We hire out tank and pond cleaning equipment from regional depots, and divers and suction trucks are too slow and too costly on thick sludge. We need a tracked dredging robot, our 900 size (nominal width in mm), that loosens the sludge under water and pumps it ashore.

1. Volume 60 a year. Works cost up to EUR 45,000 each, without the shore station.
2. Lowered level through a hatch 1.1 m wide and 2.0 m long, discharge hose off. Mass 500 kg.
3. Works 8 m deep (IP68) in gritty sludge, on slopes up to 20 degrees, at 3 to 15 m/min. It must not scar concrete floors.
4. Clears a strip at least 700 mm wide per pass, down to within 10 mm of a flat floor. The working head lifts 250 mm clear of the floor with 40 kg of sludge in it.
5. Delivers up to 200 m³/h at low lift, or up to 25 m of head. Stones of 50 mm must pass.
6. Runs from our shore station: oil at 160 bar and 90 l/min, 24 V at 10 A, water at 100 bar and 18 l/min for crusted sludge.
7. Our hoses and cable end in: pressure, female ISO 7241-A 3/4; return, male ISO 7241-A 3/4; oil drain, male ISO 7241-B 3/8 without valve; water, M22 screw coupling; a 14-pole underwater connector. Depot staff must not be able to swap the hoses.
8. Discharge by 4 inch lay-flat hose with cam-and-groove coupling.
9. If the supply is cut, everything stops and the working head stays where it is.
10. Depots change wear parts, tracks and bearings with hand tools and a small crane.

The designer's answer:

## What loads the machine

The station gives 160 bar × 90 l/min = 24 kW, so oil drives every axis and 24 V only works valves, lamps and a leak alarm. The hard cases are a jammed cutter, a head full of sludge, a snagged discharge hose and a 20 degree slope. I estimate the mass at 575 kg, and use that figure for loads.

## Five choices that fix the layout

| Choice | Taken | Rejected | Why |
|---|---|---|---|
| Auger drive | chain from a motor 362 mm above | motor in line with the auger | seal cover 30, coupling about 100 and motor 166 beyond the drive wall make 1.16 m overall; the hatch is 1.1 m |
| Head lift | four-bar | one pivot | over 54 degrees of arm travel the hood tilts 17 degrees, not 54, so the skids' shoes lie nearly flat on the floor, with sill and blades just above it |
| Pump | on the head | on the chassis | a suction hose would flex at every lift and add priming length; the price is weight at the front |
| Valve box | filled with clean water | full of air | 175 l of air lifts 1.7 kN from a machine of 5.6 kN |
| Structure | laser-cut plate, welded | large castings | 60 a year does not repay big patterns within the cost aim |

## Cutting and moving sludge

The hood is 780 mm clear inside. Twelve bolted blades on a 50.8 × 6.35 tube sweep about 275 mm. Six are bent each way, and the third blade of each ring feeds the central strainer.

At a 400 N m jam the chain pulls 400 / 0.053 m = 7.5 kN, against 60 kN to break it. The tube sees 23 MPa in torsion. A cross-port relief valve at 140 bar limits the jam.

Slurry passes six 55 mm strainer holes, then a 102 mm inlet. The three-vane impeller leaves 58 mm under its shroud, so up to there the strainer sets the limit. Beside the impeller the volute starts less than 20 mm wide, and large stones must ride round between the vanes to its wide part. At 1,800 rpm the 250 mm impeller has a tip speed of 23.6 m/s; u²/2g = 28 m, which leaves little over 25 m.

Three nozzles on a bar above the hood use the 100 bar water on crusts.

## Force on each axis

| Axis | Need | Drive | Load path |
|---|---|---|---|
| Each track | 575 × 9.81 × sin 20° / 2 × 0.1375 m = 133 N m | 250 cm³ motor, 300 N m rated, 500 peak | 32 mm shaft: 78 MPa at peak; tapered rollers in the motor |
| Lift | about 213 kg × 9.81 × 0.33 m = 690 N m | two 40/25 cylinders: 24.5 kN × 0.082 m = 2,000 N m at the shortest lever | 25 mm pins; 26 MPa on the rod pins' bronze bushes |
| Auger | 250 N m, 400 at a jam | 200 cm³ motor | 22208 roller bearing holds the drive end, a 1208 floats at the tail |
| Impeller | 100 N m | 45 cm³ motor: 115 N m in theory at 160 bar; what valve, hose and motor losses leave is to be worked out | two 32008 tapers; 23 MPa torsion at the 28 mm seat |

Oil is the shared limit. Auger, tracks and pump at full speed would take 24 + 9 + 81 = 114 l/min. With the auger at 60 rpm, the tracks at 8 m/min and the pump at 1,500 rpm, they take 12 + 5 + 67 = 84 l/min before leakage. The shore cabinet must keep the sum below 90.

## Materials and processes at 60 a year

| Pieces | Material | Process, and what it asks |
|---|---|---|
| Box, chassis, hood shell, lift plates | structural steel S355 | laser cut, bent, welded; few gauges, generous bend radii |
| Motor guard, roller brackets, chain case bands | mild steel S235 | laser cut, bent or rolled |
| Blades, wear plate | wear steel 450 HB | laser cut; blades bent and ground, bolted on for exchange |
| Rollers, hubs, bearing housings | steel C45 | turned; bearing seats open to the ends |
| Volute | ductile iron | sand cast with 2 mm draft; sealing faces milled |
| Impeller | alloy steel 42CrMo4 | sand cast, machined, hardened to 52 HRC |
| Pump cover, riser | stainless steel 304 | laser cut; tube, sawn |
| Seal sleeves, axle collars | stainless steel 420 | turned, hardened, ground; renewable |
| Manifold | steel C45, nickel plated | milled and drilled square to its faces |
| Junction box | aluminium 6061-T6 | milled, hard anodised |

Of the pieces we make, only the volute and impeller are castings, because their curved passages cannot sensibly be made from plate. Rubber belts, skid shoes, motors, cylinders, valves, bearings, chain and couplings are bought. Rubber belts also spare the concrete.

## Keeping water out of oil, grease and wiring

Submersible valves stand in the clean water of the box. Only the junction box is dry. It has an O-ring lid, a gland for each lead, a leak probe and a plug for a vacuum test.

Roller and idler hubs are filled with grease behind lip seals and can be purged. The pump has a carbide face seal, an oil chamber and a lip seal before its bearings. Slurry pressure closes the carbide faces.

## Hoses that follow the head

Supply lines enter at the rear, beside a lug that takes their pull. The four hose couplings differ, so no hose fits a wrong port. Hoses to the head leave the box's front wall in open loops long enough for the whole lift. The pump motor's ports face forward, so its three hoses lie in nested loops over the volute.

The pump's hoses can brush the right cylinder's thin ones. The thin ones therefore run in woven nylon sleeves, which the model leaves out and depots renew when they fray. With its only holding valve in the box, the raised head would drop if a thin hose wore through. So each cylinder carries a counterbalance valve on its rod side, which holds the head without the hose. The valve in the box only keeps the head from being pushed up.

## Assembly and depot work

1. Weld and paint the box with its chassis, the track frames and the hood. Forks, ears and lugs of the lift are set on a mandrel; shims at the pins take up 3 mm of welding error.
2. Bolt on the track units and lever the belts over, with the idlers drawn back.
3. Mount manifold, valves and the tested junction box; close the lid with 24 bolts.
4. Put the auger's drive stub through its wall and swing the tail in. Fit bearings, chain, skid shoes and cover.
5. Build the pump on the head, then hang cylinders, arms, link frame and head.

For service, one M12 screw releases the tail stub from the auger. With the left skid shoe, the tail cartridge, the chain wheel and the drive end's bearing parts out, the auger comes out forward. Each blade has two M10 bolts. Each skid shoe has three polyamide screws, so that no steel head meets the concrete as it wears, and is changed when it is down to 5 mm; the right one's nuts are reached with the chain cover off. Roller and idler axles unbolt from both ends.

## Check against the brief

| Target | Verdict |
|---|---|
| 60 a year, EUR 45,000 | not costed, which must be done before release; plate weldments, two castings and bought drives serve it |
| Hatch 1.1 × 2.0 m | met: 0.97 m over the bolt heads, about 1.75 m at the longest lift position; the sling's leg lengths that hang it level are to be worked out |
| 500 kg | missed: estimated 575 kg, to be weighed, and longer tracks add to it. Question to the buyer: may it be so heavy, with a hoist for more than 575 + 175 + 40 = 790 kg, since it comes up with its box full and sludge in the hood? |
| 8 m, IP68 | to be tested |
| 20 degree slope | missed facing downhill with the head raised: estimated tipping at 14 to 15 degrees, and about 9 with 40 kg in the hood. Back down, or travel head down, where it settles onto its skids from about 18 degrees. The tracks must reach further forward, until it stands safely at 20 degrees with the full hood raised; the length is to be worked out, and costs mass. Check that the right belt, 242 mm from the middle, then clears the lowered pump deck, which reaches 237 mm |
| 3 to 15 m/min | met: 17.3 r/min × 0.864 m = 15 m/min; low-speed control to be tested |
| Concrete not scarred | rubber belts serve it. Steel blades turning on the floor would cut it, so polyethylene shoes 8 mm thick under the skids hold the sill 8 mm and the blades about 9 mm clear of a flat floor; skids and blades to be tested |
| 700 mm strip | opening 780 mm; the clean strip is to be tested, since the blades stand at spaced stations |
| Within 10 mm of floor | blade tips stand about 9 mm above it on new shoes, and lower as these wear; residue to be tested with the shoes on |
| Head 250 mm clear, 40 kg | met: 320 mm at its lowest edge; lift torque nearly three times the need |
| 200 m³/h or 25 m | to be tested; the pump cannot reach 1,800 rpm with auger and tracks at full speed. At 1,500 rpm u²/2g is only 20 m, so 25 m needs 1,800 rpm, which leaves auger and tracks 90 − 81 = 9 l/min before leakage. Question to the buyer: is such slow cutting enough at full head, or can the station give more oil? |
| 50 mm stones | to be tested: strainer 55 mm and vanes 58 mm let them in, but the volute's narrow start may jam them; if so, it must be made wider there |
| Station supply | met while the cabinet limits total flow: oil 84 of 90 l/min before leakage with the pump at 1,500 rpm, coils and lamps 5 × 1.2 + 2 × 0.4 = 6.8 A of 10 A, nozzles 3 × 6 = 18 l/min. The buyer must confirm that his cabinet can do so |
| Hose and cable couplings | met: pressure male and return female ISO 7241-A 3/4, drain female ISO 7241-B 3/8 without valve, water M22, cable 14 poles |
| 4 inch discharge | met: the elbow on the riser ends in a 4 inch cam-and-groove adaptor |
| Stop and hold | valves centre and counterbalance valves lock; to be tested |
| Depot service | to be tested; wear parts are bolted, but pressed bearings need a puller |

Other weak spots stay open. The pump needs about 0.3 m of liquid to prime; the buyer is to say whether every job offers that. The right belt's outer 42 mm runs outside the hood's opening; if sludge lifts it there, passes must overlap by as much. The pump cover is the most highly stressed plate if the discharge hose snags; its stress at the hose's greatest pull must be worked out before release.

The longer tracks are not drawn in the model below. The tipping, the buyer's answer on weight, the costing and the pump cover's stress all hold up its release.

design.py (build123d, millimetres) builds the pieces and their assembly, and ends with product, the parts list, where each made piece names the folder of its shop programs. Its other words: bodies: what moves as one, the first standing still; joins: how the copies of a body hold; joints: a tree, each at 0 in the pose drawn; loops: pins that close a linkage; couples: gears, screws, belts and cables; cables: drawn only; order: each copy with the way it comes from, and how far; show: about six seconds of the product at work; yearly: how many are made in a year; spec: the ratings, loads, sizes and flows of such a product; drives: what moves each axis; tools: tool points with their payload. Part 1 of 4:

FILE: design.py
"""Tracked sludge dredging robot, 900 size, with its head raised.

x runs across (the left track at +x), the front is toward -y. The head has a frame of its own on the
auger's axis: x across, u aft and w up when the hood stands level.
"""
import math

from build123d import *


# Plate gauges
T2, T3, T5, T6, T8, T10, T13, T16, T19 = 2.28, 3.42, 4.76, 6.35, 7.94, 9.53, 12.7, 15.88, 19.05
SIDES = (1, -1)  # left, right
BEARING_GRIP = 0.02  # interference of the ring that turns
LOCK_T, SPRING_T, WASHER_T = 2, 2.5, 2  # wedge-lock, spring and plain washers
SHEET_SEAL, SHEET_SEAL_GAP = 1.5, 1.3  # flat gaskets, free and squeezed
SMALL_GROOVE, LARGE_GROOVE = (2.3, 2), (3.8, 3.15)  # for O-ring cords of 1.5 and 2.5: less than the bore's diameter, and width
EDGE_BREAK = 0.3  # cut edges that a hand meets are broken by this before painting, and small plates are tumbled
LEAD_IN, LEAD_ANGLE, COVER_LEAD_ANGLE = 1.5, 25, 30  # the mouth of a bore that an O-ring enters: turned, and milled in the pump's cover

# Metric threads: pitch, clearance hole, across flats, head height, nut height
PITCH = {4: 0.7, 5: 0.8, 6: 1, 8: 1.25, 10: 1.5, 12: 1.75, 16: 2}
CLEAR = {4: 4.5, 5: 5.5, 6: 6.6, 8: 9, 10: 11, 12: 13.5, 16: 17.5}
FLATS = {6: 10, 8: 13, 10: 16, 12: 18, 16: 24}
HEAD_H = {6: 4, 8: 5.3, 10: 6.4, 12: 7.5}
NUT_H, WELD_NUT_H = {8: 6.8, 10: 8.4, 12: 10.8, 16: 14.8}, 10
G14, G12, G34 = 13.2, 21, 26.4  # pipe threads G1/4, G1/2 and G3/4 (ISO 228)
PIPE_PITCH = {G14: 1.337, G12: 1.814, G34: 1.814}
PIPE_CORE = {G14: 11.8, G12: 19, G34: 24.5}
GLAND_PITCH, OIL_PLUG, OIL_PLUG_PITCH = 1.5, 10, 1  # cable glands, and taper plugs to DIN 906

# Rubber track 150 x 72 x 32
TRACK_X, TRACK_W, LINK, LINKS, TEETH = 317, 150, 72, 32, 12
WHEEL_R, CARCASS_R, AXLE_Z = 126, 152, 166
PITCH_R, TRACK_RUN = TEETH * LINK / math.tau, (LINKS - TEETH) * LINK / 2
IDLER_Y = -240
SPROCKET_Y = IDLER_Y + TRACK_RUN
TOOTH_R, TOOTH_ROOT, TOOTH_TIP = 144, 19, 8
WHEEL_PCD, WHEEL_SPIGOT, WHEEL_FLANGE, FLANGE_T = 106, 74, 128, 12
ROLLER_D, ROLLER_W, ROLLER_YS = 130, 124, (130, 318)
WAIST_D, WAIST_W, WHEEL_BORE = 46, 60, 30
ROLLER_Z = AXLE_Z - WHEEL_R + ROLLER_D / 2
SEAT_IN, SEAT_OUT = 36, 57  # a wheel's bearing and seal lie between these, from its middle

# Track frame
FORK_GAP = 130
BEAM, BEAM_WALL, BEAM_Z, BEAM_Y = 50.8, 4.76, 200, (-20, 326)  # welded hollow section 2 x 2 x 3/16 inch
BEAM_MID, BEAM_R = BEAM_Z + BEAM / 2, 2 * BEAM_WALL
GUIDE, GUIDE_L, BRACE_L = 39.5, 220, 162  # the guide slides, greased, in the beam's raw bore
GUIDE_CHAMFER, SEAM_GROOVE = 5.5, (12, 2.5)  # room for the bore's round corners, and on any side for its weld bead
FORK_END_Y, FORK_BACK_Z, ROD_Z, ROD_L = -72, (150, 252), 172, 130
FORK_CHEEK = [(IDLER_Y - 40, 110, 6), (FORK_END_Y, 140), (FORK_END_Y, FORK_BACK_Z[1]), (IDLER_Y - 40, 206, 6)]
BRACKET_W, BRACKET_FOOT, GUSSET_YS = 100, 82, (-36, 2)
OUTRIGGER_YS = (75, 180)
PAD_BOLTS = [(y, z) for y in (30, 232) for z in (198, 250)]
MOTOR_PLATE = [(258, BEAM_Z), (381, BEAM_Z), (426, 90, 30), (558, 90, 60), (558, 246, 60), (258, 246)]
MOTOR_PILOT, MOTOR_BOLTS, MOTOR_SHAFT, MOTOR_FLANGE, MOTOR_FLANGE_W = 82.55, 106.4, 32, 16, 92  # SAE A two-bolt flange
MOTOR_PORTS, MOTOR_PORT_H = [(-20, -100), (20, -100)], 52
HUB_L = 52

# Chassis
CHASSIS_X, BOX_Z, BOX_Y = 225, 412, (-240, 454)
CHASSIS_IN = CHASSIS_X - T8
FRONT_LOW, CHASSIS_LOW = 288, 172  # the sides end well above the rollers' axle bolts
CHASSIS_SIDE = [(BOX_Y[0], BOX_Z), (BOX_Y[0], FRONT_LOW), (-10, FRONT_LOW, 20), (-10, CHASSIS_LOW, 8), (362, CHASSIS_LOW, 8), (362, BOX_Z)]
SIDE_HOLES = [(-170 + 68 * k, 350) for k in range(8)]
FRONT_HOLES, EARTH_BOLT = [(181, 319), (152, 307), (178, 345), (55, 307)], (-39, 303)
ARCH = [(CHASSIS_IN, BOX_Z), (CHASSIS_IN, CHASSIS_LOW), (210, 109, 5), (191, 109, 5), (187, 137, 5), (121, 137, 8), (90, 189, 8)]  # half of the middle cross plate
ARCH_HOLES = {42: [(159, 183)], 36: [(136, 231), (66, 231)], 18: [(23, 266), (68, 266), (113, 266)]}
ARCH_Y, CROSS_T = 0, T6
TIE_Y, TIE_Z, REAR_CROSS_Y = 255, (176, 300), 343  # arch and tie take the track frames' moment at the two ends of their pads
GUARD_Y, GUARD_Z, GUARD_R, GUARD_T = 600, (88, 300), 32, T16  # under and behind the travel motors

# Valve box: sealed against the sludge. For a dive it is filled with clean water by the plug in its lid, so that it gives no lift; for transport it is drained
BOX_X, WALL_LEAN, KNEE_Z, SHOULDER_LEAN, RIM_Z = 421, 6, 608, 19, 736
KNEE_X = BOX_X - (KNEE_Z - BOX_Z) * math.tan(math.radians(WALL_LEAN))
NECK_X = KNEE_X - (RIM_Z - KNEE_Z) * math.tan(math.radians(SHOULDER_LEAN))
FLOOR_Z = BOX_Z + T5
LID_W, LID_L, LID_Y, LID_EDGE, RIM_W = 788, 776, 115, 16, 48
LID_T, RIM_T, GASKET_T, GASKET_GAP = T5, T6, 3, 2.5
FRONT_T, REAR_T = T6, T8
FRONT_Y = BOX_Y[0] + FRONT_T
RIB_L, RIB_H, RIB_YS = 684, 45, (-115, 115)  # under the lid, for 8 m of water on a box with air in it
DRAIN_AT, PLUG_SEAL, BOLT_SEAL = (0, 110), (27, 32, 2), (6.7, 11, 1)  # the floor's plug; a DIN 7603 ring for G3/4, and a bonded seal for M6
LID_BOLTS = [((LID_W - 2 * LID_EDGE) * i / 6, (LID_L - 2 * LID_EDGE) * j / 6) for i in range(-3, 4) for j in range(-3, 4) if 3 in (abs(i), abs(j))]
LUG_YS, LUG_Z, LUG_W, LUG_FOOT, LUG_LEG, LUG_BEND = (-160, 335), 533, 88, 78, 104, 13
SOCKET_D, SOCKET_L = {G12: 32, G34: 38}, 36
FRONT_PORTS = [(222, 678), (169, 678), (275, 530), (222, 530), (169, 490), (-222, 678), (-169, 678), (-142, 605)]  # left cylinder, auger, water, right cylinder, drain
PUMP_LINE_PORTS = [(-222, 605), (-160, 555)]  # the pump's hoses loop forward over the volute, clear of the right cylinder
FLOOR_PORTS = [(s * x, 215) for s in SIDES for x in (178, 125)]
REAR_PORTS, PLUG_PORT, PLUG_STUD, TOW_Z = [(s * 300, 660) for s in SIDES], (340, 500), 25, 570
GLAND_PORTS = [(s * 322, 710) for s in SIDES]

# Manifold on the rear wall, with the pump's valve and four ISO 4401-03 stations: auger, lift, left track, right track
BLOCK_W, BLOCK_L, BLOCK_H, BLOCK_Z = 104, 280, 75, 436
BLOCK_BOLTS, NIPPLE_HOLE = [(-36, 59), (36, 59), (0, 16)], 33
BLOCK_RING = (95, 66, 10)  # one O-ring in the wall goes round all five holes: width, height and corner radius of its groove's middle
STATIONS = [50 * k - 55 for k in range(4)]
VALVE_BOLTS = [(-21.5, -15.5), (19, -16.25), (19, 16.25), (-21.5, 15.5)]
VALVE_AB, VALVE_PT, VALVE_PORT = (-8.8, 8.7), 10.4, 7
GALLERY_X, GALLERY_Z, GALLERY_D, WORK_PORT_Z = 26, 29, 18, 55
GALLERIES = [(-GALLERY_X, GALLERY_Z), (GALLERY_X, GALLERY_Z)]  # return, pressure
SANDWICH_H, VALVE_H = 40, 42

# Junction box: the only room that is kept dry
BOARD_AT, BOARD_W, BOARD_L, BOARD_T, STANDOFF_H = (70, -90), 90, 150, 1.6, 15
BOARD_HOLES = [(i * (BOARD_W / 2 - 6), j * (BOARD_L / 2 - 6)) for i in SIDES for j in SIDES]
PROBE_AT = (0, -BOARD_L / 2 - 30)
PLUG_PITCH, INLET_PLUG, PROBE_PLUG, OUTPUT_X = 5.08, (-24, -8), (-22, -66), 24
OUTPUT_YS = [2 * PLUG_PITCH * (k - 5.5) + math.copysign(2, k - 5.5) for k in range(12)]  # nine coils, a spare, two lamps
SPARE_OUTPUT = 9
ROOM_W, ROOM_L, ROOM_H, ROOM_R, ROOM_Y, ROOM_WALL = 116, 204, 80, 14, -18, 16
ROOM_GROOVE = (4, 3.2, 2)  # for a cord of 2.5: its middle from the room, width and depth
LEAD_GLAND, LEAD_PITCH, LEAD_ROWS, INLET_GLAND = 12, 12, (60, 40), 20

# Lift: two arms above and a link frame below keep the hood nearly upright, so that the skids' shoes lie nearly flat on the floor, with sill and blade tips just above it
PIVOT, CYLINDER_PIN, RAISED = (-430, 455), (-398, 649), 30
LIFT_RANGE, SKIDS_DOWN = (-60, 0), -54  # the arms' angle from the raised pose; at the range's end the blades cut 25 below the tracks
ARM_X, CHEEK_GAP, PIN_D, BUSH_D, BUSH_FLANGE = 336, 27, 25, 32, 3.5
ARM_T, CHEEK_T = T13, T10
PIN_GRIP = CHEEK_GAP + 2 * CHEEK_T
SHIM_PACK = 3.5  # each side of a bushed eye; chosen on assembly, it takes up 3 mm of welding error either way
CHEEK_TOP = 679
CHEEK = [(BOX_Y[0], 418), (BOX_Y[0], CHEEK_TOP), (-420, CHEEK_TOP, 16), (-442, 654, 16), (-410, 608, 20), (-472, 483, 40), (-470, 418, 34), (-368, 418, 5), (-356, 440, 8), (-282, 440, 8), (-264, 418, 5)]
CHEEK_HOLES = [((-319, 537), 56), ((-373, 498), 36)]
CAP_Y, LAMP_Y, LAMP_Z, LAMP_EAR = (-398, BOX_Y[0]), -372, 800, 58
CYL_BORE, CYL_ROD, CYL_TUBE, CYL_CLOSED, CYL_STROKE, CYL_NECK = 40, 25, 50, 296, 130, 44
CYL_PORTS, CYL_PORT_H = (62, 205), 35
PIVOT_UW = (425, 205)
ROD_PIN_UW, ARM_PIN_UW, LINK_PIN_UW, LINK_PIVOT = (85, 263), (100, 185), (425, 95), (-272, 302)  # three pins on the head, and the links' on the chassis
ARM_EYE, ARM_HOLES, ARM_HOLE_D = 35, (150, 240), 22
FORK_R, CLEVIS_DEPTH, CLEVIS_RIM = 25, 64, 6
HOOD_EAR = [(5, 100), (5, 170, 6), (98, 354, 30), (134, 166, 30), (218, 92, 90), (226, 0, 6), (150, 0)]
LINK_LUG = [(345, 67, 5), (345, 152), (391, 152), (453, 111, 27), (453, 67, 27)]
CHASSIS_LUG = [(FRONT_Y, 400), (FRONT_Y, 292), (-250, 272, 20), (-302, 272, 28), (-302, 314, 28), (-245, 400)]
TORQUE_TUBE, TORQUE_WALL, TORQUE_AT, TORQUE_PAST = 38.1, 4.76, (50, -14), 4  # it makes both sides lift together; its place is from the links' front pin
TUBE_CAP_D = 34
LINK_BELLY = [(0, 0), (-7, -23), (47, -45, 30), (190, -22)]

# Hood, in u and w
HOOD_X, DRIVE_WALL_X, END_WALL_X = 466, -350, 430
HOOD_T, END_T, WALL_T, SKIN_T = T3, T5, T8, T2  # shell, end plate, drive wall, and the plates that carry no load
HOOD_TOP, HOOD_BACK, HOOD_R, HEEL_R = 152, 207, 160, 85
BROW, NOSE, CHIN, HEEL = (-135, HOOD_TOP), (-173, -9), (-117, -169), (HOOD_BACK, -95)
HOOD_END = [BROW, (HOOD_BACK, HOOD_TOP, HOOD_R), (*HEEL, HEEL_R), CHIN, NOSE]
FLOOR_BEND = (HOOD_BACK, -54, 60)
SILL, SKID_END = (tuple(c + part * (h - c) for c, h in zip(CHIN, HEEL)) for part in (0.7, 0.693))
LIP = [(-150, 184), (-140, HOOD_TOP, 6)]
TOWER = [(-137, 143), (-156, 440, 78), (6, 440, 76), (70, HOOD_TOP)]
TOWER_SEAM = (TOWER[0][0] + 0.64 * (TOWER[1][0] - TOWER[0][0]), TOWER[0][1] + 0.64 * (TOWER[1][1] - TOWER[0][1]))
CASE_BACK_R = 120
CASE = [CHIN, NOSE, *TOWER, (HOOD_BACK, HOOD_TOP, CASE_BACK_R), (*HEEL, HEEL_R)]
CASE_W = HOOD_X - SKIN_T + DRIVE_WALL_X - WALL_T
CASE_WINDOW = [(-22, -134, 4), (64, -60, 4), (158, -62, 4), (108, -103, 4)]
CASE_DRAIN, CASE_VENT = (-45, -128), 0.56  # a hole in the drive wall, and one in the nose this far up the tower
POSTS, POST_D = [(-132, -10), (-88, -122), (168, 0), (118, 102), (-47, 245)], 15.875
HOOD_ARC = (HOOD_BACK - HOOD_R, HOOD_TOP - HOOD_R)

# Water-jet bar
JET_UW, JET_X, JET_PITCH, JET_BRACKET_X, JET_AIM = (-155, 240), 35, 357, 293, 32
JET_PIPE_D, JET_PIPE_WALL, JET_BODY_D, JET_SOCKET, JET_NOZZLE_AT = 38.1, 3, 50, 14, 32
JET_PIPE_L = JET_PITCH - 2 * (JET_NOZZLE_AT - JET_SOCKET)
JET_FLAT, JET_FLAT_W, BONDED_SEAL = 22, 30, (13.74, 20.57, 2.03)  # the ports' sealing faces (ISO 1179-1), from the axis
EYE_UW, EYE_SHANK, JET_BRACKET_T = (-150, 287), 20.5, T6
JET_BRACKET = [(-120, HOOD_TOP), (-40, HOOD_TOP), (-40, 178, 10), (-92, 262, 40), (-116, 309, 25), (-184, 302, 30), (-214, 245, 40), (-192, 203, 30), (-128, 187, 12)]

# Auger
AUGER_D, AUGER_WALL, AUGER_STATIONS = 50.8, 6.35, (-272, -92, 88, 268)
HOUSING_D, HOUSING_PCD, HOUSING_SPIGOT, HOUSING_L, COVER_T = 146, 120, 96, 37, 14
STUB_SHOULDERS, STUB_COLLAR, STUB_PLUG, STUB_SPIGOT = (56, 56.5), 8, 42, (28, 28)  # drive and tail
TAIL_SHIMS = 6  # 0 to 12, chosen on assembly to centre the tail bearing: hood and auger may each weld 3 long or short
DRIVE_SEAT_X = DRIVE_WALL_X - WALL_T
BEARING_WS, BEARING_SEAT, TAIL_FLOAT = (23, 18), 17, 2.5  # 22208 and 1208: the drive end is held, the tail floats either way
AUGER_X = (DRIVE_SEAT_X + STUB_SHOULDERS[0] + STUB_COLLAR, HOOD_X - STUB_SHOULDERS[1] - TAIL_SHIMS - STUB_COLLAR)
BLADE_BOLTS = [(48, -16), (48, 16)]
BLADE_BEND_AT, BLADE_SLANT, BLADE_BEND, BLADE_R = 25, -112, 42, 19
BLADE_ROOT = [(0, 104), (-36, 104, 60), (-98, 66, 34), (-98, 14, 20), (-64, 10, 6), (-41, 32, 25), (-11, 32, 15), (0, 22)]  # from the start of the bend
BLADE_TIP = [(0, 22), (62, 6), (58, 112), (24, 104, 30), (0, 104)]  # from its end
BLADE_BEVEL, BLADE_LAND = 30, 1.5
BLADE_START, FEED_SHIFT = -17, {True: 40, False: 84}  # the first blade's angle above the hood's level; the third's place along the shaft
CHAIN_PITCH, CHAIN_TEETH, CHAIN_LINKS, CHAIN_LEAN = 25.4, 13, 42, 11  # 16B-1
CHAIN_R = CHAIN_PITCH / 2 / math.sin(math.pi / CHAIN_TEETH)
CHAIN_C = (CHAIN_LINKS - CHAIN_TEETH) * CHAIN_PITCH / 2
AUGER_MOTOR_UW = (-CHAIN_C * math.sin(math.radians(CHAIN_LEAN)), CHAIN_C * math.cos(math.radians(CHAIN_LEAN)))
TAKE_UP = (-16, 10)  # the motor slides a whole pitch along the chain, so two links can come out before it runs out of slot
JACK_OFF, JACK_LUG_AT, JACK_L = 11, 66, 55  # its jack screw: from the wall, the lug from the motor's axis, and length
WHEEL_T, WHEEL_L = 16.2, 40
SLEEVE_L = STUB_SHOULDERS[0] - BEARING_SEAT
SPROCKET_SEAT = BEARING_SEAT - BEARING_WS[0] - SLEEVE_L
CHAIN_X = DRIVE_SEAT_X + SPROCKET_SEAT - WHEEL_T / 2

# Slurry pump
PUMP_X, PUMP_U, PUMP_TURN, RISER_AT, INLET_D = -30, 300, -55, 200, 102
SUCTION_W, SUCTION_BACK, SUCTION_FLOOR, STRAINER_U = 290, 385, (-14, 95), 212
STRAINER_HOLES, STRAINER_HOLE_D = [(x, w) for x in (-100, 0, 100) for w in (32, 103)], 55  # the narrowest place on the slurry's way: the pump passes 58
DECK_T, DECK_HOLE, PUMP_COVER_T = T10, 160, T13  # with the pump off, a hand goes through the hole
DECK_PLATE = [(-154, -264, 10), (154, -264, 10), (154, -140, 20), (180, -110, 20), (180, 97, 15), (-207, 97, 40), (-207, -100, 30), (-154, -160, 20)]  # from the pump's axis
VOLUTE = [(122, 62, -24), (262, 62, 62), (262, -180, 165), (-162, -180, 160), (-162, 145, 150), (72, 145, 130)]
VOLUTE_WALL, VOLUTE_H, VOLUTE_FLOOR, VOLUTE_PAD, VOLUTE_DRAFT = 10, 92, 9, 12, 2
VOLUTE_FLANGE, VOLUTE_FLANGE_T, VOLUTE_BOLT_AT, FOOT_AT, FOOT_R = 24, 11, 16, 19, 13  # widths and places are from the room's edge
IMPELLER_D, VANES, VANE_H, SHROUD_T, IMPELLER_HUB, IMPELLER_BOSS, IMPELLER_BORE = 250, 3, 57, 9, (57, 86), 26, 28
VANE_ARC = [(56, 0), (56, -62), (0, -116)]
BALANCE_PCD, BALANCE_D, VANE_GAP, IMPELLER_SHIM = 78, 8, 1, 1  # more shims lower the vanes as they wear
WEAR_PCD, WEAR_PAD_D, CAST_R, BOSS_ROOT = 136, 226, 5, 2
COVER_Z = VOLUTE_H + SHEET_SEAL_GAP
COVER_TOP = COVER_Z + PUMP_COVER_T
IMPELLER_Z = VOLUTE_PAD + T10 + VANE_GAP
CARTRIDGE_PCD, CARTRIDGE_D, CARTRIDGE_H, CARTRIDGE_TOP_PCD = 122, 96, 180, 83
CARTRIDGE_FLANGE, CARTRIDGE_THROAT, CHAMBER_D, SEAL_COLLAR = (144, 12), 50, 80, (90, 4)  # the chamber's oil wets the face seal from inside
SEAL_SEAT_T, SEAL_HEAD_L, LIP_SEAL_Z = 9, 25, 55
TAPER_D, TAPER_Z, TAPER_T = 68, (69, 172), 19
SOCKET_TOP, SOCKET_DEPTH, ADAPTER_H, ADAPTER_FLOOR, ADAPTER_SKIRT = 193, 32, 25, 9, 9
HUB_Z = tuple(IMPELLER_Z + z - COVER_TOP for z in IMPELLER_HUB)
PUMP_PILOT, PUMP_BOLTS = 101.6, 146  # SAE B two-bolt flange
SPLINES, SPLINE_D, SPLINE_END, SPLINE_PLAY = 13, (18.6, 21.8), 41, 0.2  # SAE B shaft, 13 teeth of 16/32 pitch; straight flanks
PUMP_PORTS = [(-26, -112), (26, -112), (0, -62)]  # inlet, outlet, case drain
PUMP_MOTOR_TURN = 90  # its ports face forward, so each hose makes one wide loop at every lift

# Discharge, 4 inch
RISER_D, RISER_WALL, RISER_L = 101.6, 3, 309
RISER_FOOT, RISER_NECK, RISER_SEAT = (124, 18), (108, 55), 45  # a tapered foot leads the hose's pull into the cover: diameter and height of each end
ELBOW_R, ELBOW_ANGLE, ELBOW_YAW, ELBOW_COLLAR, ELBOW_RUN, COUPLER_L = 90, 55, 12, 22, 70, 75
HOSE_WAY = [((-203, 90, 864), 58, 52), ((-280, 82, 830), 63, 46), ((-353, 74, 754), 68, 40), ((-428, 72, 658), 70, 36), ((-510, 72, 554), 68, 36), ((-578, 72, 450), 66, 38)]  # middle, half width, half depth
ADAPTOR_D = 119.5  # 4 inch cam and groove
HOSE_RIBS, HOSE_TWIST, HOSE_BORE = 16, 35, 102


# ---------------------------------------------------------------- drawing aids

def outline(points):
    """A face through corners (x, y) or (x, y, radius)."""
    corners = []
    for a, b, c in zip(points[-1:] + points[:-1], points, points[1:] + points[:1]):
        at, r = Vector(*b[:2]), abs(b[2]) if len(b) > 2 else 0
        back, on = (Vector(*a[:2]) - at).normalized(), (Vector(*c[:2]) - at).normalized()
        half = math.radians(back.get_angle(on)) / 2
        reach = r / math.tan(half)
        corners.append((at + back * reach, at + (back + on).normalized() * (r / math.sin(half) - r), at + on * reach) if r else (at,))
    edges = [Edge.make_three_point_arc(*c) for c in corners if len(c) > 1]
    edges += [Edge.make_line(c[-1], d[0]) for c, d in zip(corners, corners[1:] + corners[:1]) if (c[-1] - d[0]).length > 1e-6]
    face = Face(Wire(edges))
    return face if face.normal_at().Z > 0 else -face


def beside(a, b, c, gap):
    """Corner b of the line a, b, c, moved to its left by gap, and whether the line turns left there."""
    one, two = ((Vector(*q[:2]) - Vector(*p[:2])).normalized() if p and q else None for p, q in ((a, b), (b, c)))
    one, two = (two if one is None else one), (one if two is None else two)
    left = Vector(-one.Y - two.Y, one.X + two.X) / (1 + one.dot(two))
    return b[0] + left.X * gap, b[1] + left.Y * gap, one.cross(two).Z > 0


def strip(points, t):
    """Section of a bent plate: one face runs through (x, y, inside radius), the metal lies to its left."""
    near, far = [], []
    for a, b, c in zip([None] + points, points, points[1:] + [None]):
        x, y, left = beside(a, b, c, t)
        r = b[2] if a and c else 0
        near.append((*b[:2], r + t * left if r else 0))
        far.append((x, y, r + t * (not left) if r else 0))
    return outline(near + far[::-1])


def grown(points, gap):
    """Clockwise corners moved outward by gap; a negative radius marks a hollow corner."""
    return [(*beside(a, b, c, gap)[:2], b[2] + gap if len(b) > 2 else 0) for a, b, c in zip(points[-1:] + points[:-1], points, points[1:] + points[:1])]


def steps(z, *runs, bore=False, edge=0.5, sealed=None):
    """(r, z) along a turned face from z through runs of (diameter, end), with its proud corners chamfered; the diameter sealed has lead-ins."""
    way, points = -1 if bore else 1, []
    for before, (d, end), after in zip((None, *runs), runs, (*runs[1:], None)):
        r = d / 2
        wide, long = (LEAD_IN * math.tan(math.radians(LEAD_ANGLE)), LEAD_IN) if d == sealed else (edge, edge)
        points += [(r - way * wide, z), (r, z + long)] if not before or way * (d - before[0]) > 2 * edge else [(r, z)]
        points += [(r, end - long), (r - way * wide, end)] if not after or way * (d - after[0]) > 2 * edge else [(r, end)]
        z = end
    return points


def half_section(outer, bore=None):
    """The face that a turned piece is revolved from; a blind bore starts or ends on the axis."""
    return Plane.XZ * outline(outer + (bore[::-1] if bore else [(0, outer[-1][1]), (0, outer[0][1])]))


def circle_of(pcd, count, first=0):
    return [(pcd / 2 * math.cos(a), pcd / 2 * math.sin(a)) for a in (math.radians(first + 360 * k / count) for k in range(count))]


def mirrored(points):
    """Points on the left, and the same on the right in the opposite order."""
    return [(-p[0], *p[1:]) for p in points[::-1]] + points


def toward(a, b):
    """A place in a plane at point a, with its x toward b."""
    return Pos(*a) * Rot(0, 0, math.degrees(math.atan2(b[1] - a[1], b[0] - a[0])))


def cut_holes(d, places):
    """Round holes in the sketch that is being drawn."""
    with Locations(*places):
        Circle(d / 2, mode=Mode.SUBTRACT)


def drill(d, depth, places, point=False):
    """Holes down the -z of each place, in the piece that is being built."""
    with Locations(*places):
        Cylinder(d / 2, depth, align=DOWN, mode=Mode.SUBTRACT)
        if point:
            with Locations((0, 0, -depth)):
                Cone(0, d / 2, 0.3 * d, align=DOWN, mode=Mode.SUBTRACT)


def tap(d, depth, places):
    """Blind tapped holes, drilled three pitches deeper."""
    drill(d, depth, places)
    drill(d - PITCH[d], depth + 3 * PITCH[d], places, point=True)


def facing(at, way):
    """A place at a point, with its z along way."""
    return Location(Plane(origin=at, z_dir=way))


def side(x):
    """For a plate drawn in side view: its thickness runs from x toward +x."""
    return Location(Plane.YZ.offset(x))


def flank(s, x, t):
    """The same for side s, with the inner face at x from the middle."""
    return side(x if s > 0 else -x - t)


def across(y):
    """For a plate drawn in front view: its thickness runs from y toward the front."""
    return Location(Plane.XZ.offset(-y))


def outward(s, x, y, z):
    """On side s, with z pointing away from the middle and y up."""
    return Location(Plane(origin=(s * x, y, z), x_dir=(0, s, 0), z_dir=(s, 0, 0)))


UP, DOWN = (Align.CENTER, Align.CENTER, Align.MIN), (Align.CENTER, Align.CENTER, Align.MAX)
FLIP = Rot(180, 0, 0)


# ---------------------------------------------------------------- track units

WHEEL_SEATS = [(47 - BEARING_GRIP, -SEAT_IN), (WHEEL_BORE, SEAT_IN), (47 - BEARING_GRIP, SEAT_OUT)]  # for 6204 bearings and 28 x 47 x 7 seals
ROLLER = steps(-ROLLER_W / 2, (ROLLER_D, -WAIST_W / 2), (WAIST_D, WAIST_W / 2), (ROLLER_D, ROLLER_W / 2)), steps(-ROLLER_W / 2, (104, -SEAT_OUT), *WHEEL_SEATS, (104, ROLLER_W / 2), bore=True)
IDLER_HUB = steps(-SEAT_OUT, (66, -12), (WHEEL_SPIGOT, T19 / 2), (WHEEL_FLANGE, T19 / 2 + FLANGE_T), (88, 44), (72, SEAT_OUT)), steps(-SEAT_OUT, *WHEEL_SEATS, bore=True)
AXLE_END = FORK_GAP / 2 - 0.25
AXLE = steps(-AXLE_END, (20, -SEAT_IN), (25, SEAT_IN), (20, AXLE_END)), None
AXLE_TAP, AXLE_RING_Z = 22, 58
AXLE_GROOVES = [(20 - SMALL_GROOVE[0], s * AXLE_RING_Z - SMALL_GROOVE[1] / 2, SMALL_GROOVE[1]) for s in SIDES]
COLLAR = steps(0, (28, 15)), steps(0, (20.1, 15), bore=True, sealed=20.1)
SPROCKET_HUB = steps(0, (WHEEL_FLANGE, FLANGE_T), (WHEEL_SPIGOT, 30), (56, HUB_L)), steps(0, (MOTOR_SHAFT + 0.02, HUB_L), bore=True)
WHEEL_BOLTS = circle_of(WHEEL_PCD, 6, 30)
ROLLER_NIPPLE, IDLER_NIPPLE = facing((0, WAIST_D / 2, 18), (0, 1, 0)), facing((0, 33, -26), (0, 1, 0))  # hubs are full of grease, and fresh grease drives grit out under the seals
OUTRIGGER_L = TRACK_X - BEAM / 2 - CHASSIS_X - T13
KEYWAY = {32: (10, 19.3), 28: (8, 17.3)}  # DIN 6885: width, and floor from the bore's axis
GREASE_TAP = 8


def cut_keyway(bore, length):
    width, floor = KEYWAY[bore]
    Box(floor, width, 2 * length, align=(Align.MIN, Align.CENTER, Align.CENTER), mode=Mode.SUBTRACT)


def cut_groove(d, start, width):
    with Locations((0, 0, start)):
        add(Solid.make_cylinder(d, width) - Solid.make_cylinder(d / 2, width), mode=Mode.SUBTRACT)


def grease_way(place, depth):
    """A nipple's tapped hole, drilled on to a depth."""
    drill(6, GREASE_TAP, [place])
    drill(6 - PITCH[6], depth, [place], point=True)


def square_tube(size, wall, length):
    with BuildPart() as tube:
        with BuildSketch():
            RectangleRounded(size, size, BEAM_R)
            RectangleRounded(size - 2 * wall, size - 2 * wall, BEAM_R - wall, mode=Mode.SUBTRACT)
        extrude(amount=length)
    return tube.part


def make_track_beam():
    return square_tube(BEAM, BEAM_WALL, BEAM_Y[1] - BEAM_Y[0])


def make_outrigger():
    return square_tube(BEAM, BEAM_WALL, OUTRIGGER_L)


def make_motor_brace():
    return square_tube(BEAM, BEAM_WALL, BRACE_L)


def make_fork_guide():
    width, depth = SEAM_GROOVE
    with BuildPart() as guide:
        with BuildSketch() as section:
            Rectangle(GUIDE, GUIDE)
            chamfer(section.vertices(), GUIDE_CHAMFER)
            with PolarLocations(GUIDE / 2, 4):
                Rectangle(2 * depth, width, mode=Mode.SUBTRACT)
        extrude(amount=GUIDE_L)
    return guide.part


def make_roller_bracket():
    x = FORK_GAP / 2 + T8
    with BuildPart() as bracket:
        section = Plane.XZ * strip([(x, BRACKET_FOOT), (x, BEAM_Z, 10), (-x, BEAM_Z, 10), (-x, BRACKET_FOOT)], T8)
        extrude(section, BRACKET_W / 2, both=True)
        drill(CLEAR[12], 2 * x, [facing((x, 0, ROLLER_Z), (1, 0, 0))])
        with BuildSketch(Plane.XY.offset(BEAM_Z)):  # the sprocket passes here
            with Locations((0, BRACKET_W / 2)):
                RectangleRounded(30, 72, 5)
        extrude(amount=-T8, mode=Mode.SUBTRACT)
    return bracket.part


def make_frame_gusset():
    with BuildPart() as gusset:
        extrude(outline([(0, 0), (30, 0), (30, 7), (7, 44), (0, 44)]), T8)
    return gusset.part


def make_frame_pad():
    with BuildPart() as pad:
        with BuildSketch():
            add(outline([(8, 179, 8), (254, 179, 8), (254, 279, 8), (8, 279, 8)]))
            cut_holes(30, [(y, BEAM_MID) for y in OUTRIGGER_YS])
            cut_holes(12, PAD_BOLTS)
        extrude(amount=T13)
    return pad.part


def make_motor_plate():
    with BuildPart() as plate:
        with BuildSketch():
            add(outline(MOTOR_PLATE))
            cut_holes(MOTOR_PILOT + 0.45, [(SPROCKET_Y, AXLE_Z)])
            cut_holes(12, [(SPROCKET_Y + y, AXLE_Z + z) for y, z in circle_of(MOTOR_BOLTS, 2)])
        extrude(amount=T13)
    return plate.part


def make_tension_lug():
    with BuildPart() as lug:
        with BuildSketch():
            add(outline([(-22, BEAM_Z), (-22, ROD_Z - 26, 10), (22, ROD_Z - 26, 10), (22, BEAM_Z)]))
            cut_holes(CLEAR[16], [(0, ROD_Z)])
        extrude(amount=T19)
    return lug.part


def make_fork_cheek():
    with BuildPart() as cheek:
        with BuildSketch():
            add(outline(FORK_CHEEK))
            cut_holes(CLEAR[12], [(IDLER_Y, AXLE_Z)])
        extrude(amount=T8)
    return cheek.part


def make_fork_back():
    with BuildPart() as back:
        with BuildSketch():
            with Locations((0, sum(FORK_BACK_Z) / 2)):
                Rectangle(FORK_GAP, FORK_BACK_Z[1] - FORK_BACK_Z[0])
            cut_holes(16, [(0, ROD_Z)])
        extrude(amount=T13)
    return back.part


def make_roller():
    with BuildPart() as roller:
        revolve(half_section(*ROLLER), Axis.Z)
        drill(6, WAIST_D / 2, [ROLLER_NIPPLE])
    return roller.part


def make_axle():
    with BuildPart() as axle:
        revolve(half_section(*AXLE), Axis.Z)
        tap(12, AXLE_TAP, [Pos(0, 0, AXLE_END), Pos(0, 0, -AXLE_END) * FLIP])
        for groove in AXLE_GROOVES:
            cut_groove(*groove)
    return axle.part


def make_axle_collar():
    with BuildPart() as collar:
        revolve(half_section(*COLLAR), Axis.Z)
    return collar.part


def make_idler_hub():
    with BuildPart() as hub:
        revolve(half_section(*IDLER_HUB), Axis.Z)
        drill(10, FLANGE_T, [Pos(*p, T19 / 2 + FLANGE_T) for p in WHEEL_BOLTS])
        grease_way(IDLER_NIPPLE, IDLER_NIPPLE.position.Y)
    return hub.part


def make_idler_disc():
    with BuildPart() as disc:
        with BuildSketch():
            Circle(WHEEL_R)
            Circle(WHEEL_SPIGOT / 2 + 0.2, mode=Mode.SUBTRACT)
            cut_holes(CLEAR[10], WHEEL_BOLTS)
            cut_holes(48, circle_of(178, 6))
        extrude(amount=T19)
    return disc.part


def make_track_sprocket():
    foot = math.sqrt(WHEEL_R**2 - TOOTH_ROOT**2)
    with BuildPart() as sprocket:
        with BuildSketch():
            Circle(WHEEL_R)
            with PolarLocations(0, TEETH):
                add(outline([(foot, -TOOTH_ROOT), (TOOTH_R, -TOOTH_TIP, 5), (TOOTH_R, TOOTH_TIP, 5), (foot, TOOTH_ROOT)]))
            Circle(WHEEL_SPIGOT / 2 + 0.2, mode=Mode.SUBTRACT)
            cut_holes(CLEAR[10], WHEEL_BOLTS)
            with PolarLocations(0, 6):  # windows between the spokes
                add(outline([(72, -18, 8), (106, -34, 8), (106, 34, 8), (72, 18, 8)]), mode=Mode.SUBTRACT)
        extrude(amount=T19)
    return sprocket.part


def make_sprocket_hub():
    with BuildPart() as hub:
        revolve(half_section(*SPROCKET_HUB), Axis.Z)
        cut_keyway(MOTOR_SHAFT, HUB_L)
        drill(10, FLANGE_T, [Pos(*p, FLANGE_T) for p in WHEEL_BOLTS])
    return hub.part


def make_end_washer():
    with BuildPart() as washer:
        with BuildSketch():
            Circle(22)
            cut_holes(CLEAR[10], [(0, 0)])
        extrude(amount=T6)
    return washer.part


def on_track(s):
    """The place s mm round the belt from the idler's top: x along the belt, y outward from the wheels' line."""
    half = TRACK_RUN + math.pi * PITCH_R
    lap, s = divmod(s % (2 * half), half)
    start = Pos(TRACK_RUN, 0) * Rot(0, 0, 180) if lap else Pos(0, 0)
    return start * Pos(min(s, TRACK_RUN), 0) * Rot(0, 0, -math.degrees(max(s - TRACK_RUN, 0) / PITCH_R))


def make_rubber_track():
    half, lugs, horns = TRACK_W / 2, [], []
    for s in SIDES:
        lugs.append(Solid.make_loft([outline([(x + dx, s * z) for x, z in ((-w, 15), (w, 15), (w + 14, end), (14 - w, end))]).moved(Location(Plane.ZX.offset(y)) * Rot(0, 0, 90)).outer_wire()
                                     for dx in (s * 9 - 7,) for y, w, end in ((CARCASS_R - 8, 19, half), (AXLE_Z + 1, 13, half - 4))], ruled=True))
        horns.append(Solid.make_loft([Wire.make_rect(w, t, Plane(origin=(0, y, s * 22), x_dir=(1, 0, 0), z_dir=(0, 1, 0))) for y, w, t in ((WHEEL_R + 3, 24, 13), (WHEEL_R - 22, 12, 8))], ruled=True))
    with BuildPart() as belt:
        with BuildSketch():
            with Locations((TRACK_RUN / 2, 0)):
                SlotCenterToCenter(TRACK_RUN, 2 * CARCASS_R)
                SlotCenterToCenter(TRACK_RUN, 2 * WHEEL_R, mode=Mode.SUBTRACT)
        extrude(amount=half, both=True)
        add([on_track(k * LINK) * part for k in range(LINKS) for part in lugs + horns])
        with BuildSketch():  # the tread follows the wheels
            with Locations((TRACK_RUN / 2, 0)):
                SlotCenterToCenter(TRACK_RUN, 2 * AXLE_Z)
        extrude(amount=TRACK_W, both=True, mode=Mode.INTERSECT)
        with Locations(*[on_track((k + 0.5) * LINK) * Pos(0, PITCH_R) for k in range(LINKS)]):  # sprocket holes between the steel cores
            Box(42, 40, 26, mode=Mode.SUBTRACT)
    return belt.part


# ---------------------------------------------------------------- chassis and valve box

def make_chassis_side():
    with BuildPart() as plate:
        with BuildSketch():
            add(outline(CHASSIS_SIDE))
            cut_holes(30, SIDE_HOLES)
            cut_holes(CLEAR[12], PAD_BOLTS)
        extrude(amount=T8)
    return plate.part


def make_front_cross_plate():
    with BuildPart() as plate:
        with BuildSketch():
            add(outline(mirrored([(CHASSIS_IN, BOX_Z), (CHASSIS_IN, FRONT_LOW)])))
            cut_holes(16, FRONT_HOLES)
            cut_holes(10, [EARTH_BOLT])
        extrude(amount=T8)
    return plate.part


def make_cross_plate():
    with BuildPart() as plate:
        with BuildSketch():
            add(outline(mirrored(ARCH)))
            for d, places in ARCH_HOLES.items():
                cut_holes(d, mirrored(places))
        extrude(amount=CROSS_T)
    return plate.part


def make_cross_tie():
    with BuildPart() as tie:
        extrude(outline(mirrored([(CHASSIS_IN, z) for z in TIE_Z])), CROSS_T)
    return tie.part


def make_rear_cross_plate():
    with BuildPart() as plate:
        with BuildSketch():
            with Locations((0, BOX_Z)):
                Rectangle(2 * CHASSIS_IN, BOX_Z - GUARD_Z[0] - GUARD_T, align=(Align.CENTER, Align.MAX))
            with Locations(*[(s * 152, 360) for s in SIDES]):  # ways for the travel motors' hoses
                RectangleRounded(98, 76, 25, mode=Mode.SUBTRACT)
        extrude(amount=CROSS_T)
    return plate.part


def make_motor_guard():  # keeps stones off the travel motors and their hoses when the robot backs
    low, high = GUARD_Z
    with BuildPart() as guard:
        section = Plane.YZ * strip([(REAR_CROSS_Y, low), (GUARD_Y, low, GUARD_R), (GUARD_Y, high)], GUARD_T)
        extrude(section, CHASSIS_IN, both=True)
        drill(30, GUARD_T, [Pos(x, 420, low + GUARD_T) for x in (-140, 0, 140)])  # drains
    return guard.part


def make_box_tub():
    half = [(BOX_X, BOX_Z, 6), (KNEE_X, KNEE_Z, 6), (NECK_X, RIM_Z)]
    with BuildPart() as tub:
        section = Plane.XZ.offset(-BOX_Y[1]) * strip(mirrored(half), T5)
        extrude(section, BOX_Y[1] - BOX_Y[0] - FRONT_T, (0, -1, 0))
        drill(SOCKET_D[G12] + 0.4, T5, [Pos(*p, FLOOR_Z) for p in FLOOR_PORTS])
        drill(CLEAR[6], T5, [Pos(BOARD_AT[0] - x, BOARD_AT[1] - y, FLOOR_Z) for x, y in ROOM_FEET])
        drill(SOCKET_D[G34] + 0.4, T5, [Pos(*DRAIN_AT, FLOOR_Z)])
    return tub.part


def box_end(margin):
    half = [(BOX_X + margin, BOX_Z), (KNEE_X + margin, KNEE_Z), (NECK_X + margin, RIM_Z)]
    return outline(mirrored(half))


def make_box_front():
    with BuildPart() as plate:
        with BuildSketch():
            add(box_end(2))
            cut_holes(SOCKET_D[G12] + 0.4, FRONT_PORTS)
            cut_holes(SOCKET_D[G34] + 0.4, PUMP_LINE_PORTS)
            cut_holes(16, GLAND_PORTS)
        extrude(amount=FRONT_T)
    return plate.part


def make_box_rear():
    (wide, high, r), (_, width, depth) = BLOCK_RING, ROOM_GROOVE
    with BuildPart() as plate:
        with BuildSketch():
            add(box_end(12))
            cut_holes(SOCKET_D[G12] + 0.4, REAR_PORTS)
            cut_holes(NIPPLE_HOLE, [(x, BLOCK_Z + z) for x, z in GALLERIES])
            cut_holes(CLEAR[10], [(x, BLOCK_Z + z) for x, z in BLOCK_BOLTS])
            cut_holes(25, [PLUG_PORT])
        extrude(amount=REAR_T)
        with BuildSketch(Plane.XY.offset(REAR_T)):
            with Locations((0, BLOCK_Z + BLOCK_H / 2)):
                RectangleRounded(wide + width, high + width, r + width / 2)
                RectangleRounded(wide - width, high - width, r - width / 2, mode=Mode.SUBTRACT)
        extrude(amount=-depth, mode=Mode.SUBTRACT)
    return plate.part


def make_umbilical_lug():  # takes the pull of the hoses and the cable
    with BuildPart() as lug:
        with BuildSketch():
            add(outline([(0, -45), (70, -28, 24), (70, 28, 24), (0, 45)]))
            cut_holes(26, [(40, 0)])
        extrude(amount=T13)
    return lug.part


def lid_frame(t):
    with BuildPart() as frame:
        with BuildSketch():
            RectangleRounded(LID_W, LID_L, 10)
            RectangleRounded(LID_W - 2 * RIM_W, LID_L - 2 * RIM_W, 20, mode=Mode.SUBTRACT)
            cut_holes(CLEAR[10], LID_BOLTS)
        extrude(amount=t)
    return frame.part


def make_box_rim():
    return lid_frame(RIM_T)


def make_lid_gasket():
    return lid_frame(GASKET_T)


def make_lid():
    with BuildPart() as lid:
        with BuildSketch():
            RectangleRounded(LID_W, LID_L, 10)
            cut_holes(CLEAR[10], LID_BOLTS)
            cut_holes(SOCKET_D[G34] + 0.4, [(0, 0)])  # for the filling plug
        extrude(amount=LID_T)
    return lid.part


def make_lid_rib():
    with BuildPart() as rib:
        extrude(outline(mirrored([(RIB_L / 2, 0), (RIB_L / 2, -RIB_H / 3, 5), (RIB_L / 4, -RIB_H, 100)])), T10)
    return rib.part


def make_lifting_lug():
    bend = math.radians(LUG_BEND)
    leg = Plane(Pos(0, LUG_FOOT, 0) * Rot(LUG_BEND, 0, 0))
    with BuildPart() as lug:
        section = Plane.YZ * strip([(0, 0), (LUG_FOOT, 0, 22), (LUG_FOOT + LUG_LEG * math.cos(bend), LUG_LEG * math.sin(bend))], T13)
        extrude(section, LUG_W / 2, both=True)
        fillet([e for e in lug.edges() if abs(e.length - T13) < 0.01 and e.center().Y > LUG_FOOT + LUG_LEG / 2], 24)
        drill(30, T13, [Location(leg) * Pos(0, LUG_LEG - 34, T13)])
    return lug.part


def make_lift_cheek():
    with BuildPart() as cheek:
        with BuildSketch():
            add(outline(CHEEK))
            cut_holes(PIN_D, [PIVOT, CYLINDER_PIN])
            for at, d in CHEEK_HOLES:
                cut_holes(d, [at])
        extrude(amount=CHEEK_T)
    return cheek.part


LAMP_SCREWS = [(-8, LAMP_Y + y) for y in (-11, 11)]
LAMP_LEG_X, LAMP_PIVOT_Z = 21, LAMP_Z - LAMP_EAR


def make_cheek_cap():
    with BuildPart() as cap:
        with BuildSketch():
            with Locations((0, sum(CAP_Y) / 2)):
                Rectangle(PIN_GRIP, CAP_Y[1] - CAP_Y[0])
            cut_holes(6, LAMP_SCREWS)
        extrude(amount=T8)
    return cap.part


def make_lamp_bracket():
    high = LAMP_PIVOT_Z - CHEEK_TOP - T8
    with BuildPart() as bracket:
        section = Plane.XZ.offset(-LAMP_Y) * strip([(-20, 0), (LAMP_LEG_X, 0, 7), (LAMP_LEG_X, high + 14)], T5)
        extrude(section, 22, both=True)
        fillet(bracket.edges().group_by(Axis.Z)[-1].filter_by(Axis.X), 10)
        drill(CLEAR[6], T5, [Pos(*p, T5) for p in LAMP_SCREWS])
        drill(CLEAR[8], T5, [facing((LAMP_LEG_X, LAMP_Y, high), (1, 0, 0))])
    return bracket.part


CROSS_WAYS = [facing((s * BLOCK_W / 2, y - s * VALVE_PT, GALLERY_Z), (s, 0, 0)) for s in SIDES for y in STATIONS]  # each runs through a gallery to the foot of a P or T port, and is plugged
CROSS_WAY_L, CROSS_PLUG_TAP = BLOCK_W / 2 + 4, 10
VALVE_TAP, WORK_PORT_TAP, MAIN_PORT_TAP, BLOCK_TAP, PORT_RUN_OUT = 10, 15, 17, 19, 4
WORK_WAY_D, WORK_WAY_L, PUMP_WAY_D = 8, BLOCK_W / 2 - 7, 16
CAVITY = [(27, 17), (25, 34), (23, 48)]  # for an M27 x 2 cartridge: thread, side chamber and reamed nose, each with its depth
CAVITY_MOUTH, REAM_STOCK = 31, 0.5  # the countersink is the seat of its O-ring
END_PORTS = [facing((x, s * BLOCK_L / 2, z), (0, s, 0)) for s in SIDES for x, z in GALLERIES]
PUMP_RETURN, PUMP_CAVITY, PUMP_FEED = *END_PORTS[2:], Pos(GALLERY_X, 26 - BLOCK_L / 2, BLOCK_H)
MAIN_PORTS = [*END_PORTS[:2], PUMP_RETURN, PUMP_FEED]
SIDE_PORTS = [facing((s * BLOCK_W / 2, y, WORK_PORT_Z), (s, 0, 0)) for s in SIDES for y in STATIONS]
BLOCK_TAPS = [facing((x, BLOCK_L / 2, z), (0, 1, 0)) for x, z in BLOCK_BOLTS]

def make_manifold():
    with BuildPart() as block:
        Box(BLOCK_W, BLOCK_L, BLOCK_H, align=UP)
        drill(GALLERY_D, BLOCK_L, END_PORTS[:2])
        for size, depth, ports in ((G34, MAIN_PORT_TAP, MAIN_PORTS), (G12, WORK_PORT_TAP, SIDE_PORTS)):
            drill(size, depth, ports)
            drill(PIPE_CORE[size], depth + PORT_RUN_OUT, ports, point=True)
        for k, (d, depth) in enumerate(CAVITY):
            drill(d, depth, [PUMP_CAVITY], point=k == 1)
        drill(CAVITY[2][0] - REAM_STOCK, CAVITY[2][1], [PUMP_CAVITY], point=True)
        with Locations(PUMP_CAVITY):
            Cone(0, CAVITY_MOUTH / 2, CAVITY_MOUTH / 2, align=DOWN, mode=Mode.SUBTRACT)
        drill(PUMP_WAY_D, BLOCK_H - GALLERY_Z, [PUMP_FEED], point=True)
        drill(WORK_WAY_D, WORK_WAY_L, SIDE_PORTS, point=True)
        drill(VALVE_PORT, BLOCK_H - WORK_PORT_Z, [Pos(x, y, BLOCK_H) for x in VALVE_AB for y in STATIONS], point=True)
        drill(VALVE_PORT, BLOCK_H - GALLERY_Z, [Pos(0, way.position.Y, BLOCK_H) for way in CROSS_WAYS], point=True)
        drill(OIL_PLUG - OIL_PLUG_PITCH, CROSS_WAY_L, CROSS_WAYS, point=True)
        drill(OIL_PLUG, CROSS_PLUG_TAP, CROSS_WAYS)
        tap(5, VALVE_TAP, [Pos(x, y + v, BLOCK_H) for x, v in VALVE_BOLTS for y in STATIONS])
        tap(10, BLOCK_TAP, BLOCK_TAPS)
    return block.part


ROOM_X, ROOM_END = ROOM_W / 2 + ROOM_WALL, ROOM_L / 2 + ROOM_WALL
ROOM_SCREWS = [(i * (ROOM_X - 5.5), ROOM_Y + j * (ROOM_END - 5.5) / 3) for i, j in [(i, j) for i in SIDES for j in (-3, -1, 1, 3)] + [(0, -3), (0, 3)]]
ROOM_FEET = [(i * (ROOM_X - ROOM_WALL / 2), ROOM_Y + j * 90) for i in SIDES for j in SIDES]
ROOM_SCREW_TAP, ROOM_FOOT_TAP, STANDOFF_TAP, PROBE_TAP = 11, 14, 9, 9
LEAD_PORTS = [facing((ROOM_X, LEAD_PITCH * (k - 5.5), LEAD_ROWS[k % 2]), (1, 0, 0)) for k in range(len(OUTPUT_YS))]
INLET_PORT = facing((INLET_PLUG[0], ROOM_Y - ROOM_END, LEAD_ROWS[0]), (0, -1, 0))


def room_edge(gap):
    """The junction box's room, seen from above and grown by gap."""
    return outline([(i * (ROOM_W / 2 + gap), ROOM_Y + j * (ROOM_L / 2 + gap), ROOM_R + gap) for i, j in ((1, 1), (-1, 1), (-1, -1), (1, -1))])


def make_junction_box():
    at, width, depth = ROOM_GROOVE
    with BuildPart() as box:
        with Locations((0, ROOM_Y, -ROOM_WALL)):
            Box(2 * ROOM_X, 2 * ROOM_END, ROOM_WALL + ROOM_H, align=UP)
        extrude(room_edge(0), ROOM_H, mode=Mode.SUBTRACT)
        with BuildSketch(Plane.XY.offset(ROOM_H)):
            add(room_edge(at + width / 2))
            add(room_edge(at - width / 2), mode=Mode.SUBTRACT)
        extrude(amount=-depth, mode=Mode.SUBTRACT)
        tap(5, ROOM_SCREW_TAP, [Pos(*p, ROOM_H) for p in ROOM_SCREWS])
        tap(6, ROOM_FOOT_TAP, [Pos(*p, -ROOM_WALL) * FLIP for p in ROOM_FEET])
        tap(4, STANDOFF_TAP, [Pos(*p) for p in BOARD_HOLES])
        tap(8, PROBE_TAP, [Pos(*PROBE_AT)])
        drill(LEAD_GLAND, ROOM_WALL, LEAD_PORTS)
        drill(INLET_GLAND, ROOM_WALL, [INLET_PORT])
    return box.part


def make_junction_lid():
    with BuildPart() as lid:
        with BuildSketch():
            with Locations((0, ROOM_Y)):
                Rectangle(2 * ROOM_X, 2 * ROOM_END)
            cut_holes(CLEAR[5], ROOM_SCREWS)
        extrude(amount=T6)
    return lid.part


def make_junction_board():
    with BuildPart() as board:
        with BuildSketch():
            Rectangle(BOARD_W, BOARD_L)
            cut_holes(4.3, BOARD_HOLES)
        extrude(amount=BOARD_T)
    return board.part


# ---------------------------------------------------------------- lift

HEAD = Pos(0, *PIVOT) * Rot(-RAISED, 0, 0) * Pos(0, -PIVOT_UW[0], -PIVOT_UW[1])
ROD_PIN, ARM_PIN, LINK_PIN = (tuple((HEAD * Pos(0, *at)).position)[1:] for at in (ROD_PIN_UW, ARM_PIN_UW, LINK_PIN_UW))
ARM_L, LINK_L = math.dist(ARM_PIN, PIVOT), math.dist(LINK_PIN, LINK_PIVOT)
LINK_XS = [PUMP_X + s * (SUCTION_W / 2 + T3 + ARM_T / 2) for s in SIDES]
TORQUE_L = LINK_XS[0] - LINK_XS[1] + PIN_GRIP + 2 * TORQUE_PAST
PIN_FIT, PIN_RUN = PIN_D + 0.03, PIN_D + 0.45  # a bush closes by 0.05 as it is pressed in; the rest takes up what the welding jig leaves
GREASE_WAY, GREASE_HOLE = PIN_GRIP / 2 + 10, facing((PIN_D / 2 + 1, 0, PIN_GRIP / 2), (1, 0, 0))
PIN_GROOVE = (23.9, PIN_GRIP + 2, 1.3)  # DIN 471 25 x 1.2: diameter, start, width; a welded fork may be 2 wide
PIN_END, BUSH_L, EYE_W = PIN_GRIP + 8, 6.1, 20
PIN = steps(-6, (34, 0), (PIN_FIT, PIN_END), edge=1), None
BUSH = steps(-BUSH_FLANGE, (44, 0), (BUSH_D + 0.06, BUSH_L)), steps(-BUSH_FLANGE, (PIN_RUN, BUSH_L), bore=True)


def make_pivot_pin():
    with BuildPart() as pin:
        revolve(half_section(*PIN), Axis.Z)
        cut_groove(*PIN_GROOVE)
        grease_way(Pos(0, 0, PIN_END), GREASE_WAY)
        drill(3, PIN_D / 2 + 1, [GREASE_HOLE])
    return pin.part


def make_pivot_bush():
    with BuildPart() as bush:
        revolve(half_section(*BUSH), Axis.Z)
    return bush.part


def make_lift_arm():
    """The hood's pin is at the origin and the pivot toward +x."""
    back, end = CLEVIS_DEPTH + T13, ARM_L + ARM_EYE
    with BuildPart() as arm:
        with BuildSketch():
            add(outline([(back, -FORK_R), (end, -ARM_EYE, ARM_EYE - 3), (end, ARM_EYE, ARM_EYE - 3), (back, FORK_R)]))
            cut_holes(BUSH_D, [(ARM_L, 0)])
            cut_holes(ARM_HOLE_D, [(x, 0) for x in ARM_HOLES])
        extrude(amount=ARM_T)
    return arm.part


def make_clevis_cheek():
    with BuildPart() as cheek:
        with BuildSketch():
            add(outline([(CLEVIS_DEPTH, -FORK_R), (CLEVIS_DEPTH, FORK_R), (-FORK_R, FORK_R, FORK_R), (-FORK_R, -FORK_R, FORK_R)]))
            cut_holes(PIN_D, [(0, 0)])
        extrude(amount=CHEEK_T)
    return cheek.part


def make_clevis_back():
    with BuildPart() as back:
        Box(2 * (FORK_R + CLEVIS_RIM), PIN_GRIP + 2 * CLEVIS_RIM, T13, align=UP)
    return back.part


def make_hood_ear():
    with BuildPart() as ear:
        with BuildSketch():
            add(outline(HOOD_EAR))
            add(outline(HOOD_END), mode=Mode.SUBTRACT)  # it sits on the hood's back
            cut_holes(BUSH_D, [ROD_PIN_UW, ARM_PIN_UW])
        extrude(amount=ARM_T)
    return ear.part


def bushed_lug(corners, pin):
    with BuildPart() as lug:
        with BuildSketch():
            add(outline(corners))
            cut_holes(BUSH_D, [pin])
        extrude(amount=ARM_T)
    return lug.part


def make_link_lug():
    return bushed_lug(LINK_LUG, LINK_PIN_UW)


def make_chassis_lug():
    return bushed_lug(CHASSIS_LUG, LINK_PIVOT)


def make_link_plate():
    """The head's pin is at the origin and the chassis' toward +x."""
    with BuildPart() as link:
        with BuildSketch():
            SlotCenterPoint((LINK_L / 2, 0), (LINK_L, 0), 2 * FORK_R)
            add(outline(LINK_BELLY))
            cut_holes(PIN_D, [(0, 0), (LINK_L, 0)])
            cut_holes(TORQUE_TUBE + 0.4, [TORQUE_AT])
        extrude(amount=CHEEK_T)
    return link.part


def make_torque_tube():
    return ring(TORQUE_TUBE - 2 * TORQUE_WALL, TORQUE_TUBE, TORQUE_L)


def make_tube_cap():
    """It shuts the torque tube's end, and leaves a ledge for the weld."""
    with BuildPart() as cap:
        Cylinder(TUBE_CAP_D / 2, SKIN_T, align=UP)
    return cap.part


def make_cylinder_barrel():
    """Rear pin along y at the origin, the rod toward +x, the ports up."""
    axis = Rot(0, 90, 0)
    with BuildPart() as barrel:
        with Locations(Pos(CYL_NECK, 0, 0) * axis):
            Cylinder(CYL_TUBE / 2, 200, align=UP)
        chamfer(barrel.edges().filter_by(GeomType.CIRCLE), 3)
        with Locations(Rot(90, 0, 0)):
            Cylinder(23, EYE_W)
        Box(CYL_NECK, EYE_W, 34, align=(Align.MIN, Align.CENTER, Align.CENTER))
        with Locations(*[(x, 0, 0) for x in CYL_PORTS]):
            Cylinder(12, CYL_PORT_H, align=UP)
        with Locations((CYL_PORTS[1], 0, 0)):  # the body of its counterbalance valve
            Box(50, 30, 50, align=DOWN)
        drill(G14, 12, [Pos(x, 0, CYL_PORT_H) for x in CYL_PORTS])
        drill(CYL_BORE, CYL_STROKE + 25, [Pos(CYL_NECK + 12, 0, 0) * axis * FLIP])
        drill(CYL_ROD + 0.1, 40, [Pos(CYL_NECK + 200, 0, 0) * axis])
        drill(PIN_RUN, CHEEK_GAP, [facing((0, CHEEK_GAP / 2, 0), (0, 1, 0))])
    return barrel.part


def make_cylinder_rod():
    """Drawn closed, in the barrel's frame, with a fork at its end."""
    tail, axis = CYL_NECK + 12, Rot(0, 90, 0)
    with BuildPart() as rod:
        with Locations(Pos(tail, 0, 0) * axis):
            Cylinder(CYL_BORE / 2 - 0.05, 25, align=UP)
            Cylinder(CYL_ROD / 2, CYL_CLOSED - tail - 40, align=UP)
        with Locations((CYL_CLOSED, 0, 0)):
            Box(47, PIN_GRIP, 42, align=(Align.MAX, Align.CENTER, Align.CENTER))
            Cylinder(23, PIN_GRIP, rotation=(90, 0, 0))
            Box(68, CHEEK_GAP, 50, mode=Mode.SUBTRACT)
        drill(PIN_D, PIN_GRIP, [facing((CYL_CLOSED, PIN_GRIP / 2, 0), (0, 1, 0))])
    return rod.part


# ---------------------------------------------------------------- hood

HOUSING_BOLTS = circle_of(HOUSING_PCD, 4, 57)
CHAIN_LINE = Pos(*AUGER_MOTOR_UW) * Rot(0, 0, CHAIN_LEAN)  # at the motor, with y along the chain
AUGER_MOTOR_BOLTS = [(AUGER_MOTOR_UW[0] + u, AUGER_MOTOR_UW[1] + w) for u, w in circle_of(MOTOR_BOLTS, 2)]
SHELL_L = HOOD_X - END_T - DRIVE_WALL_X
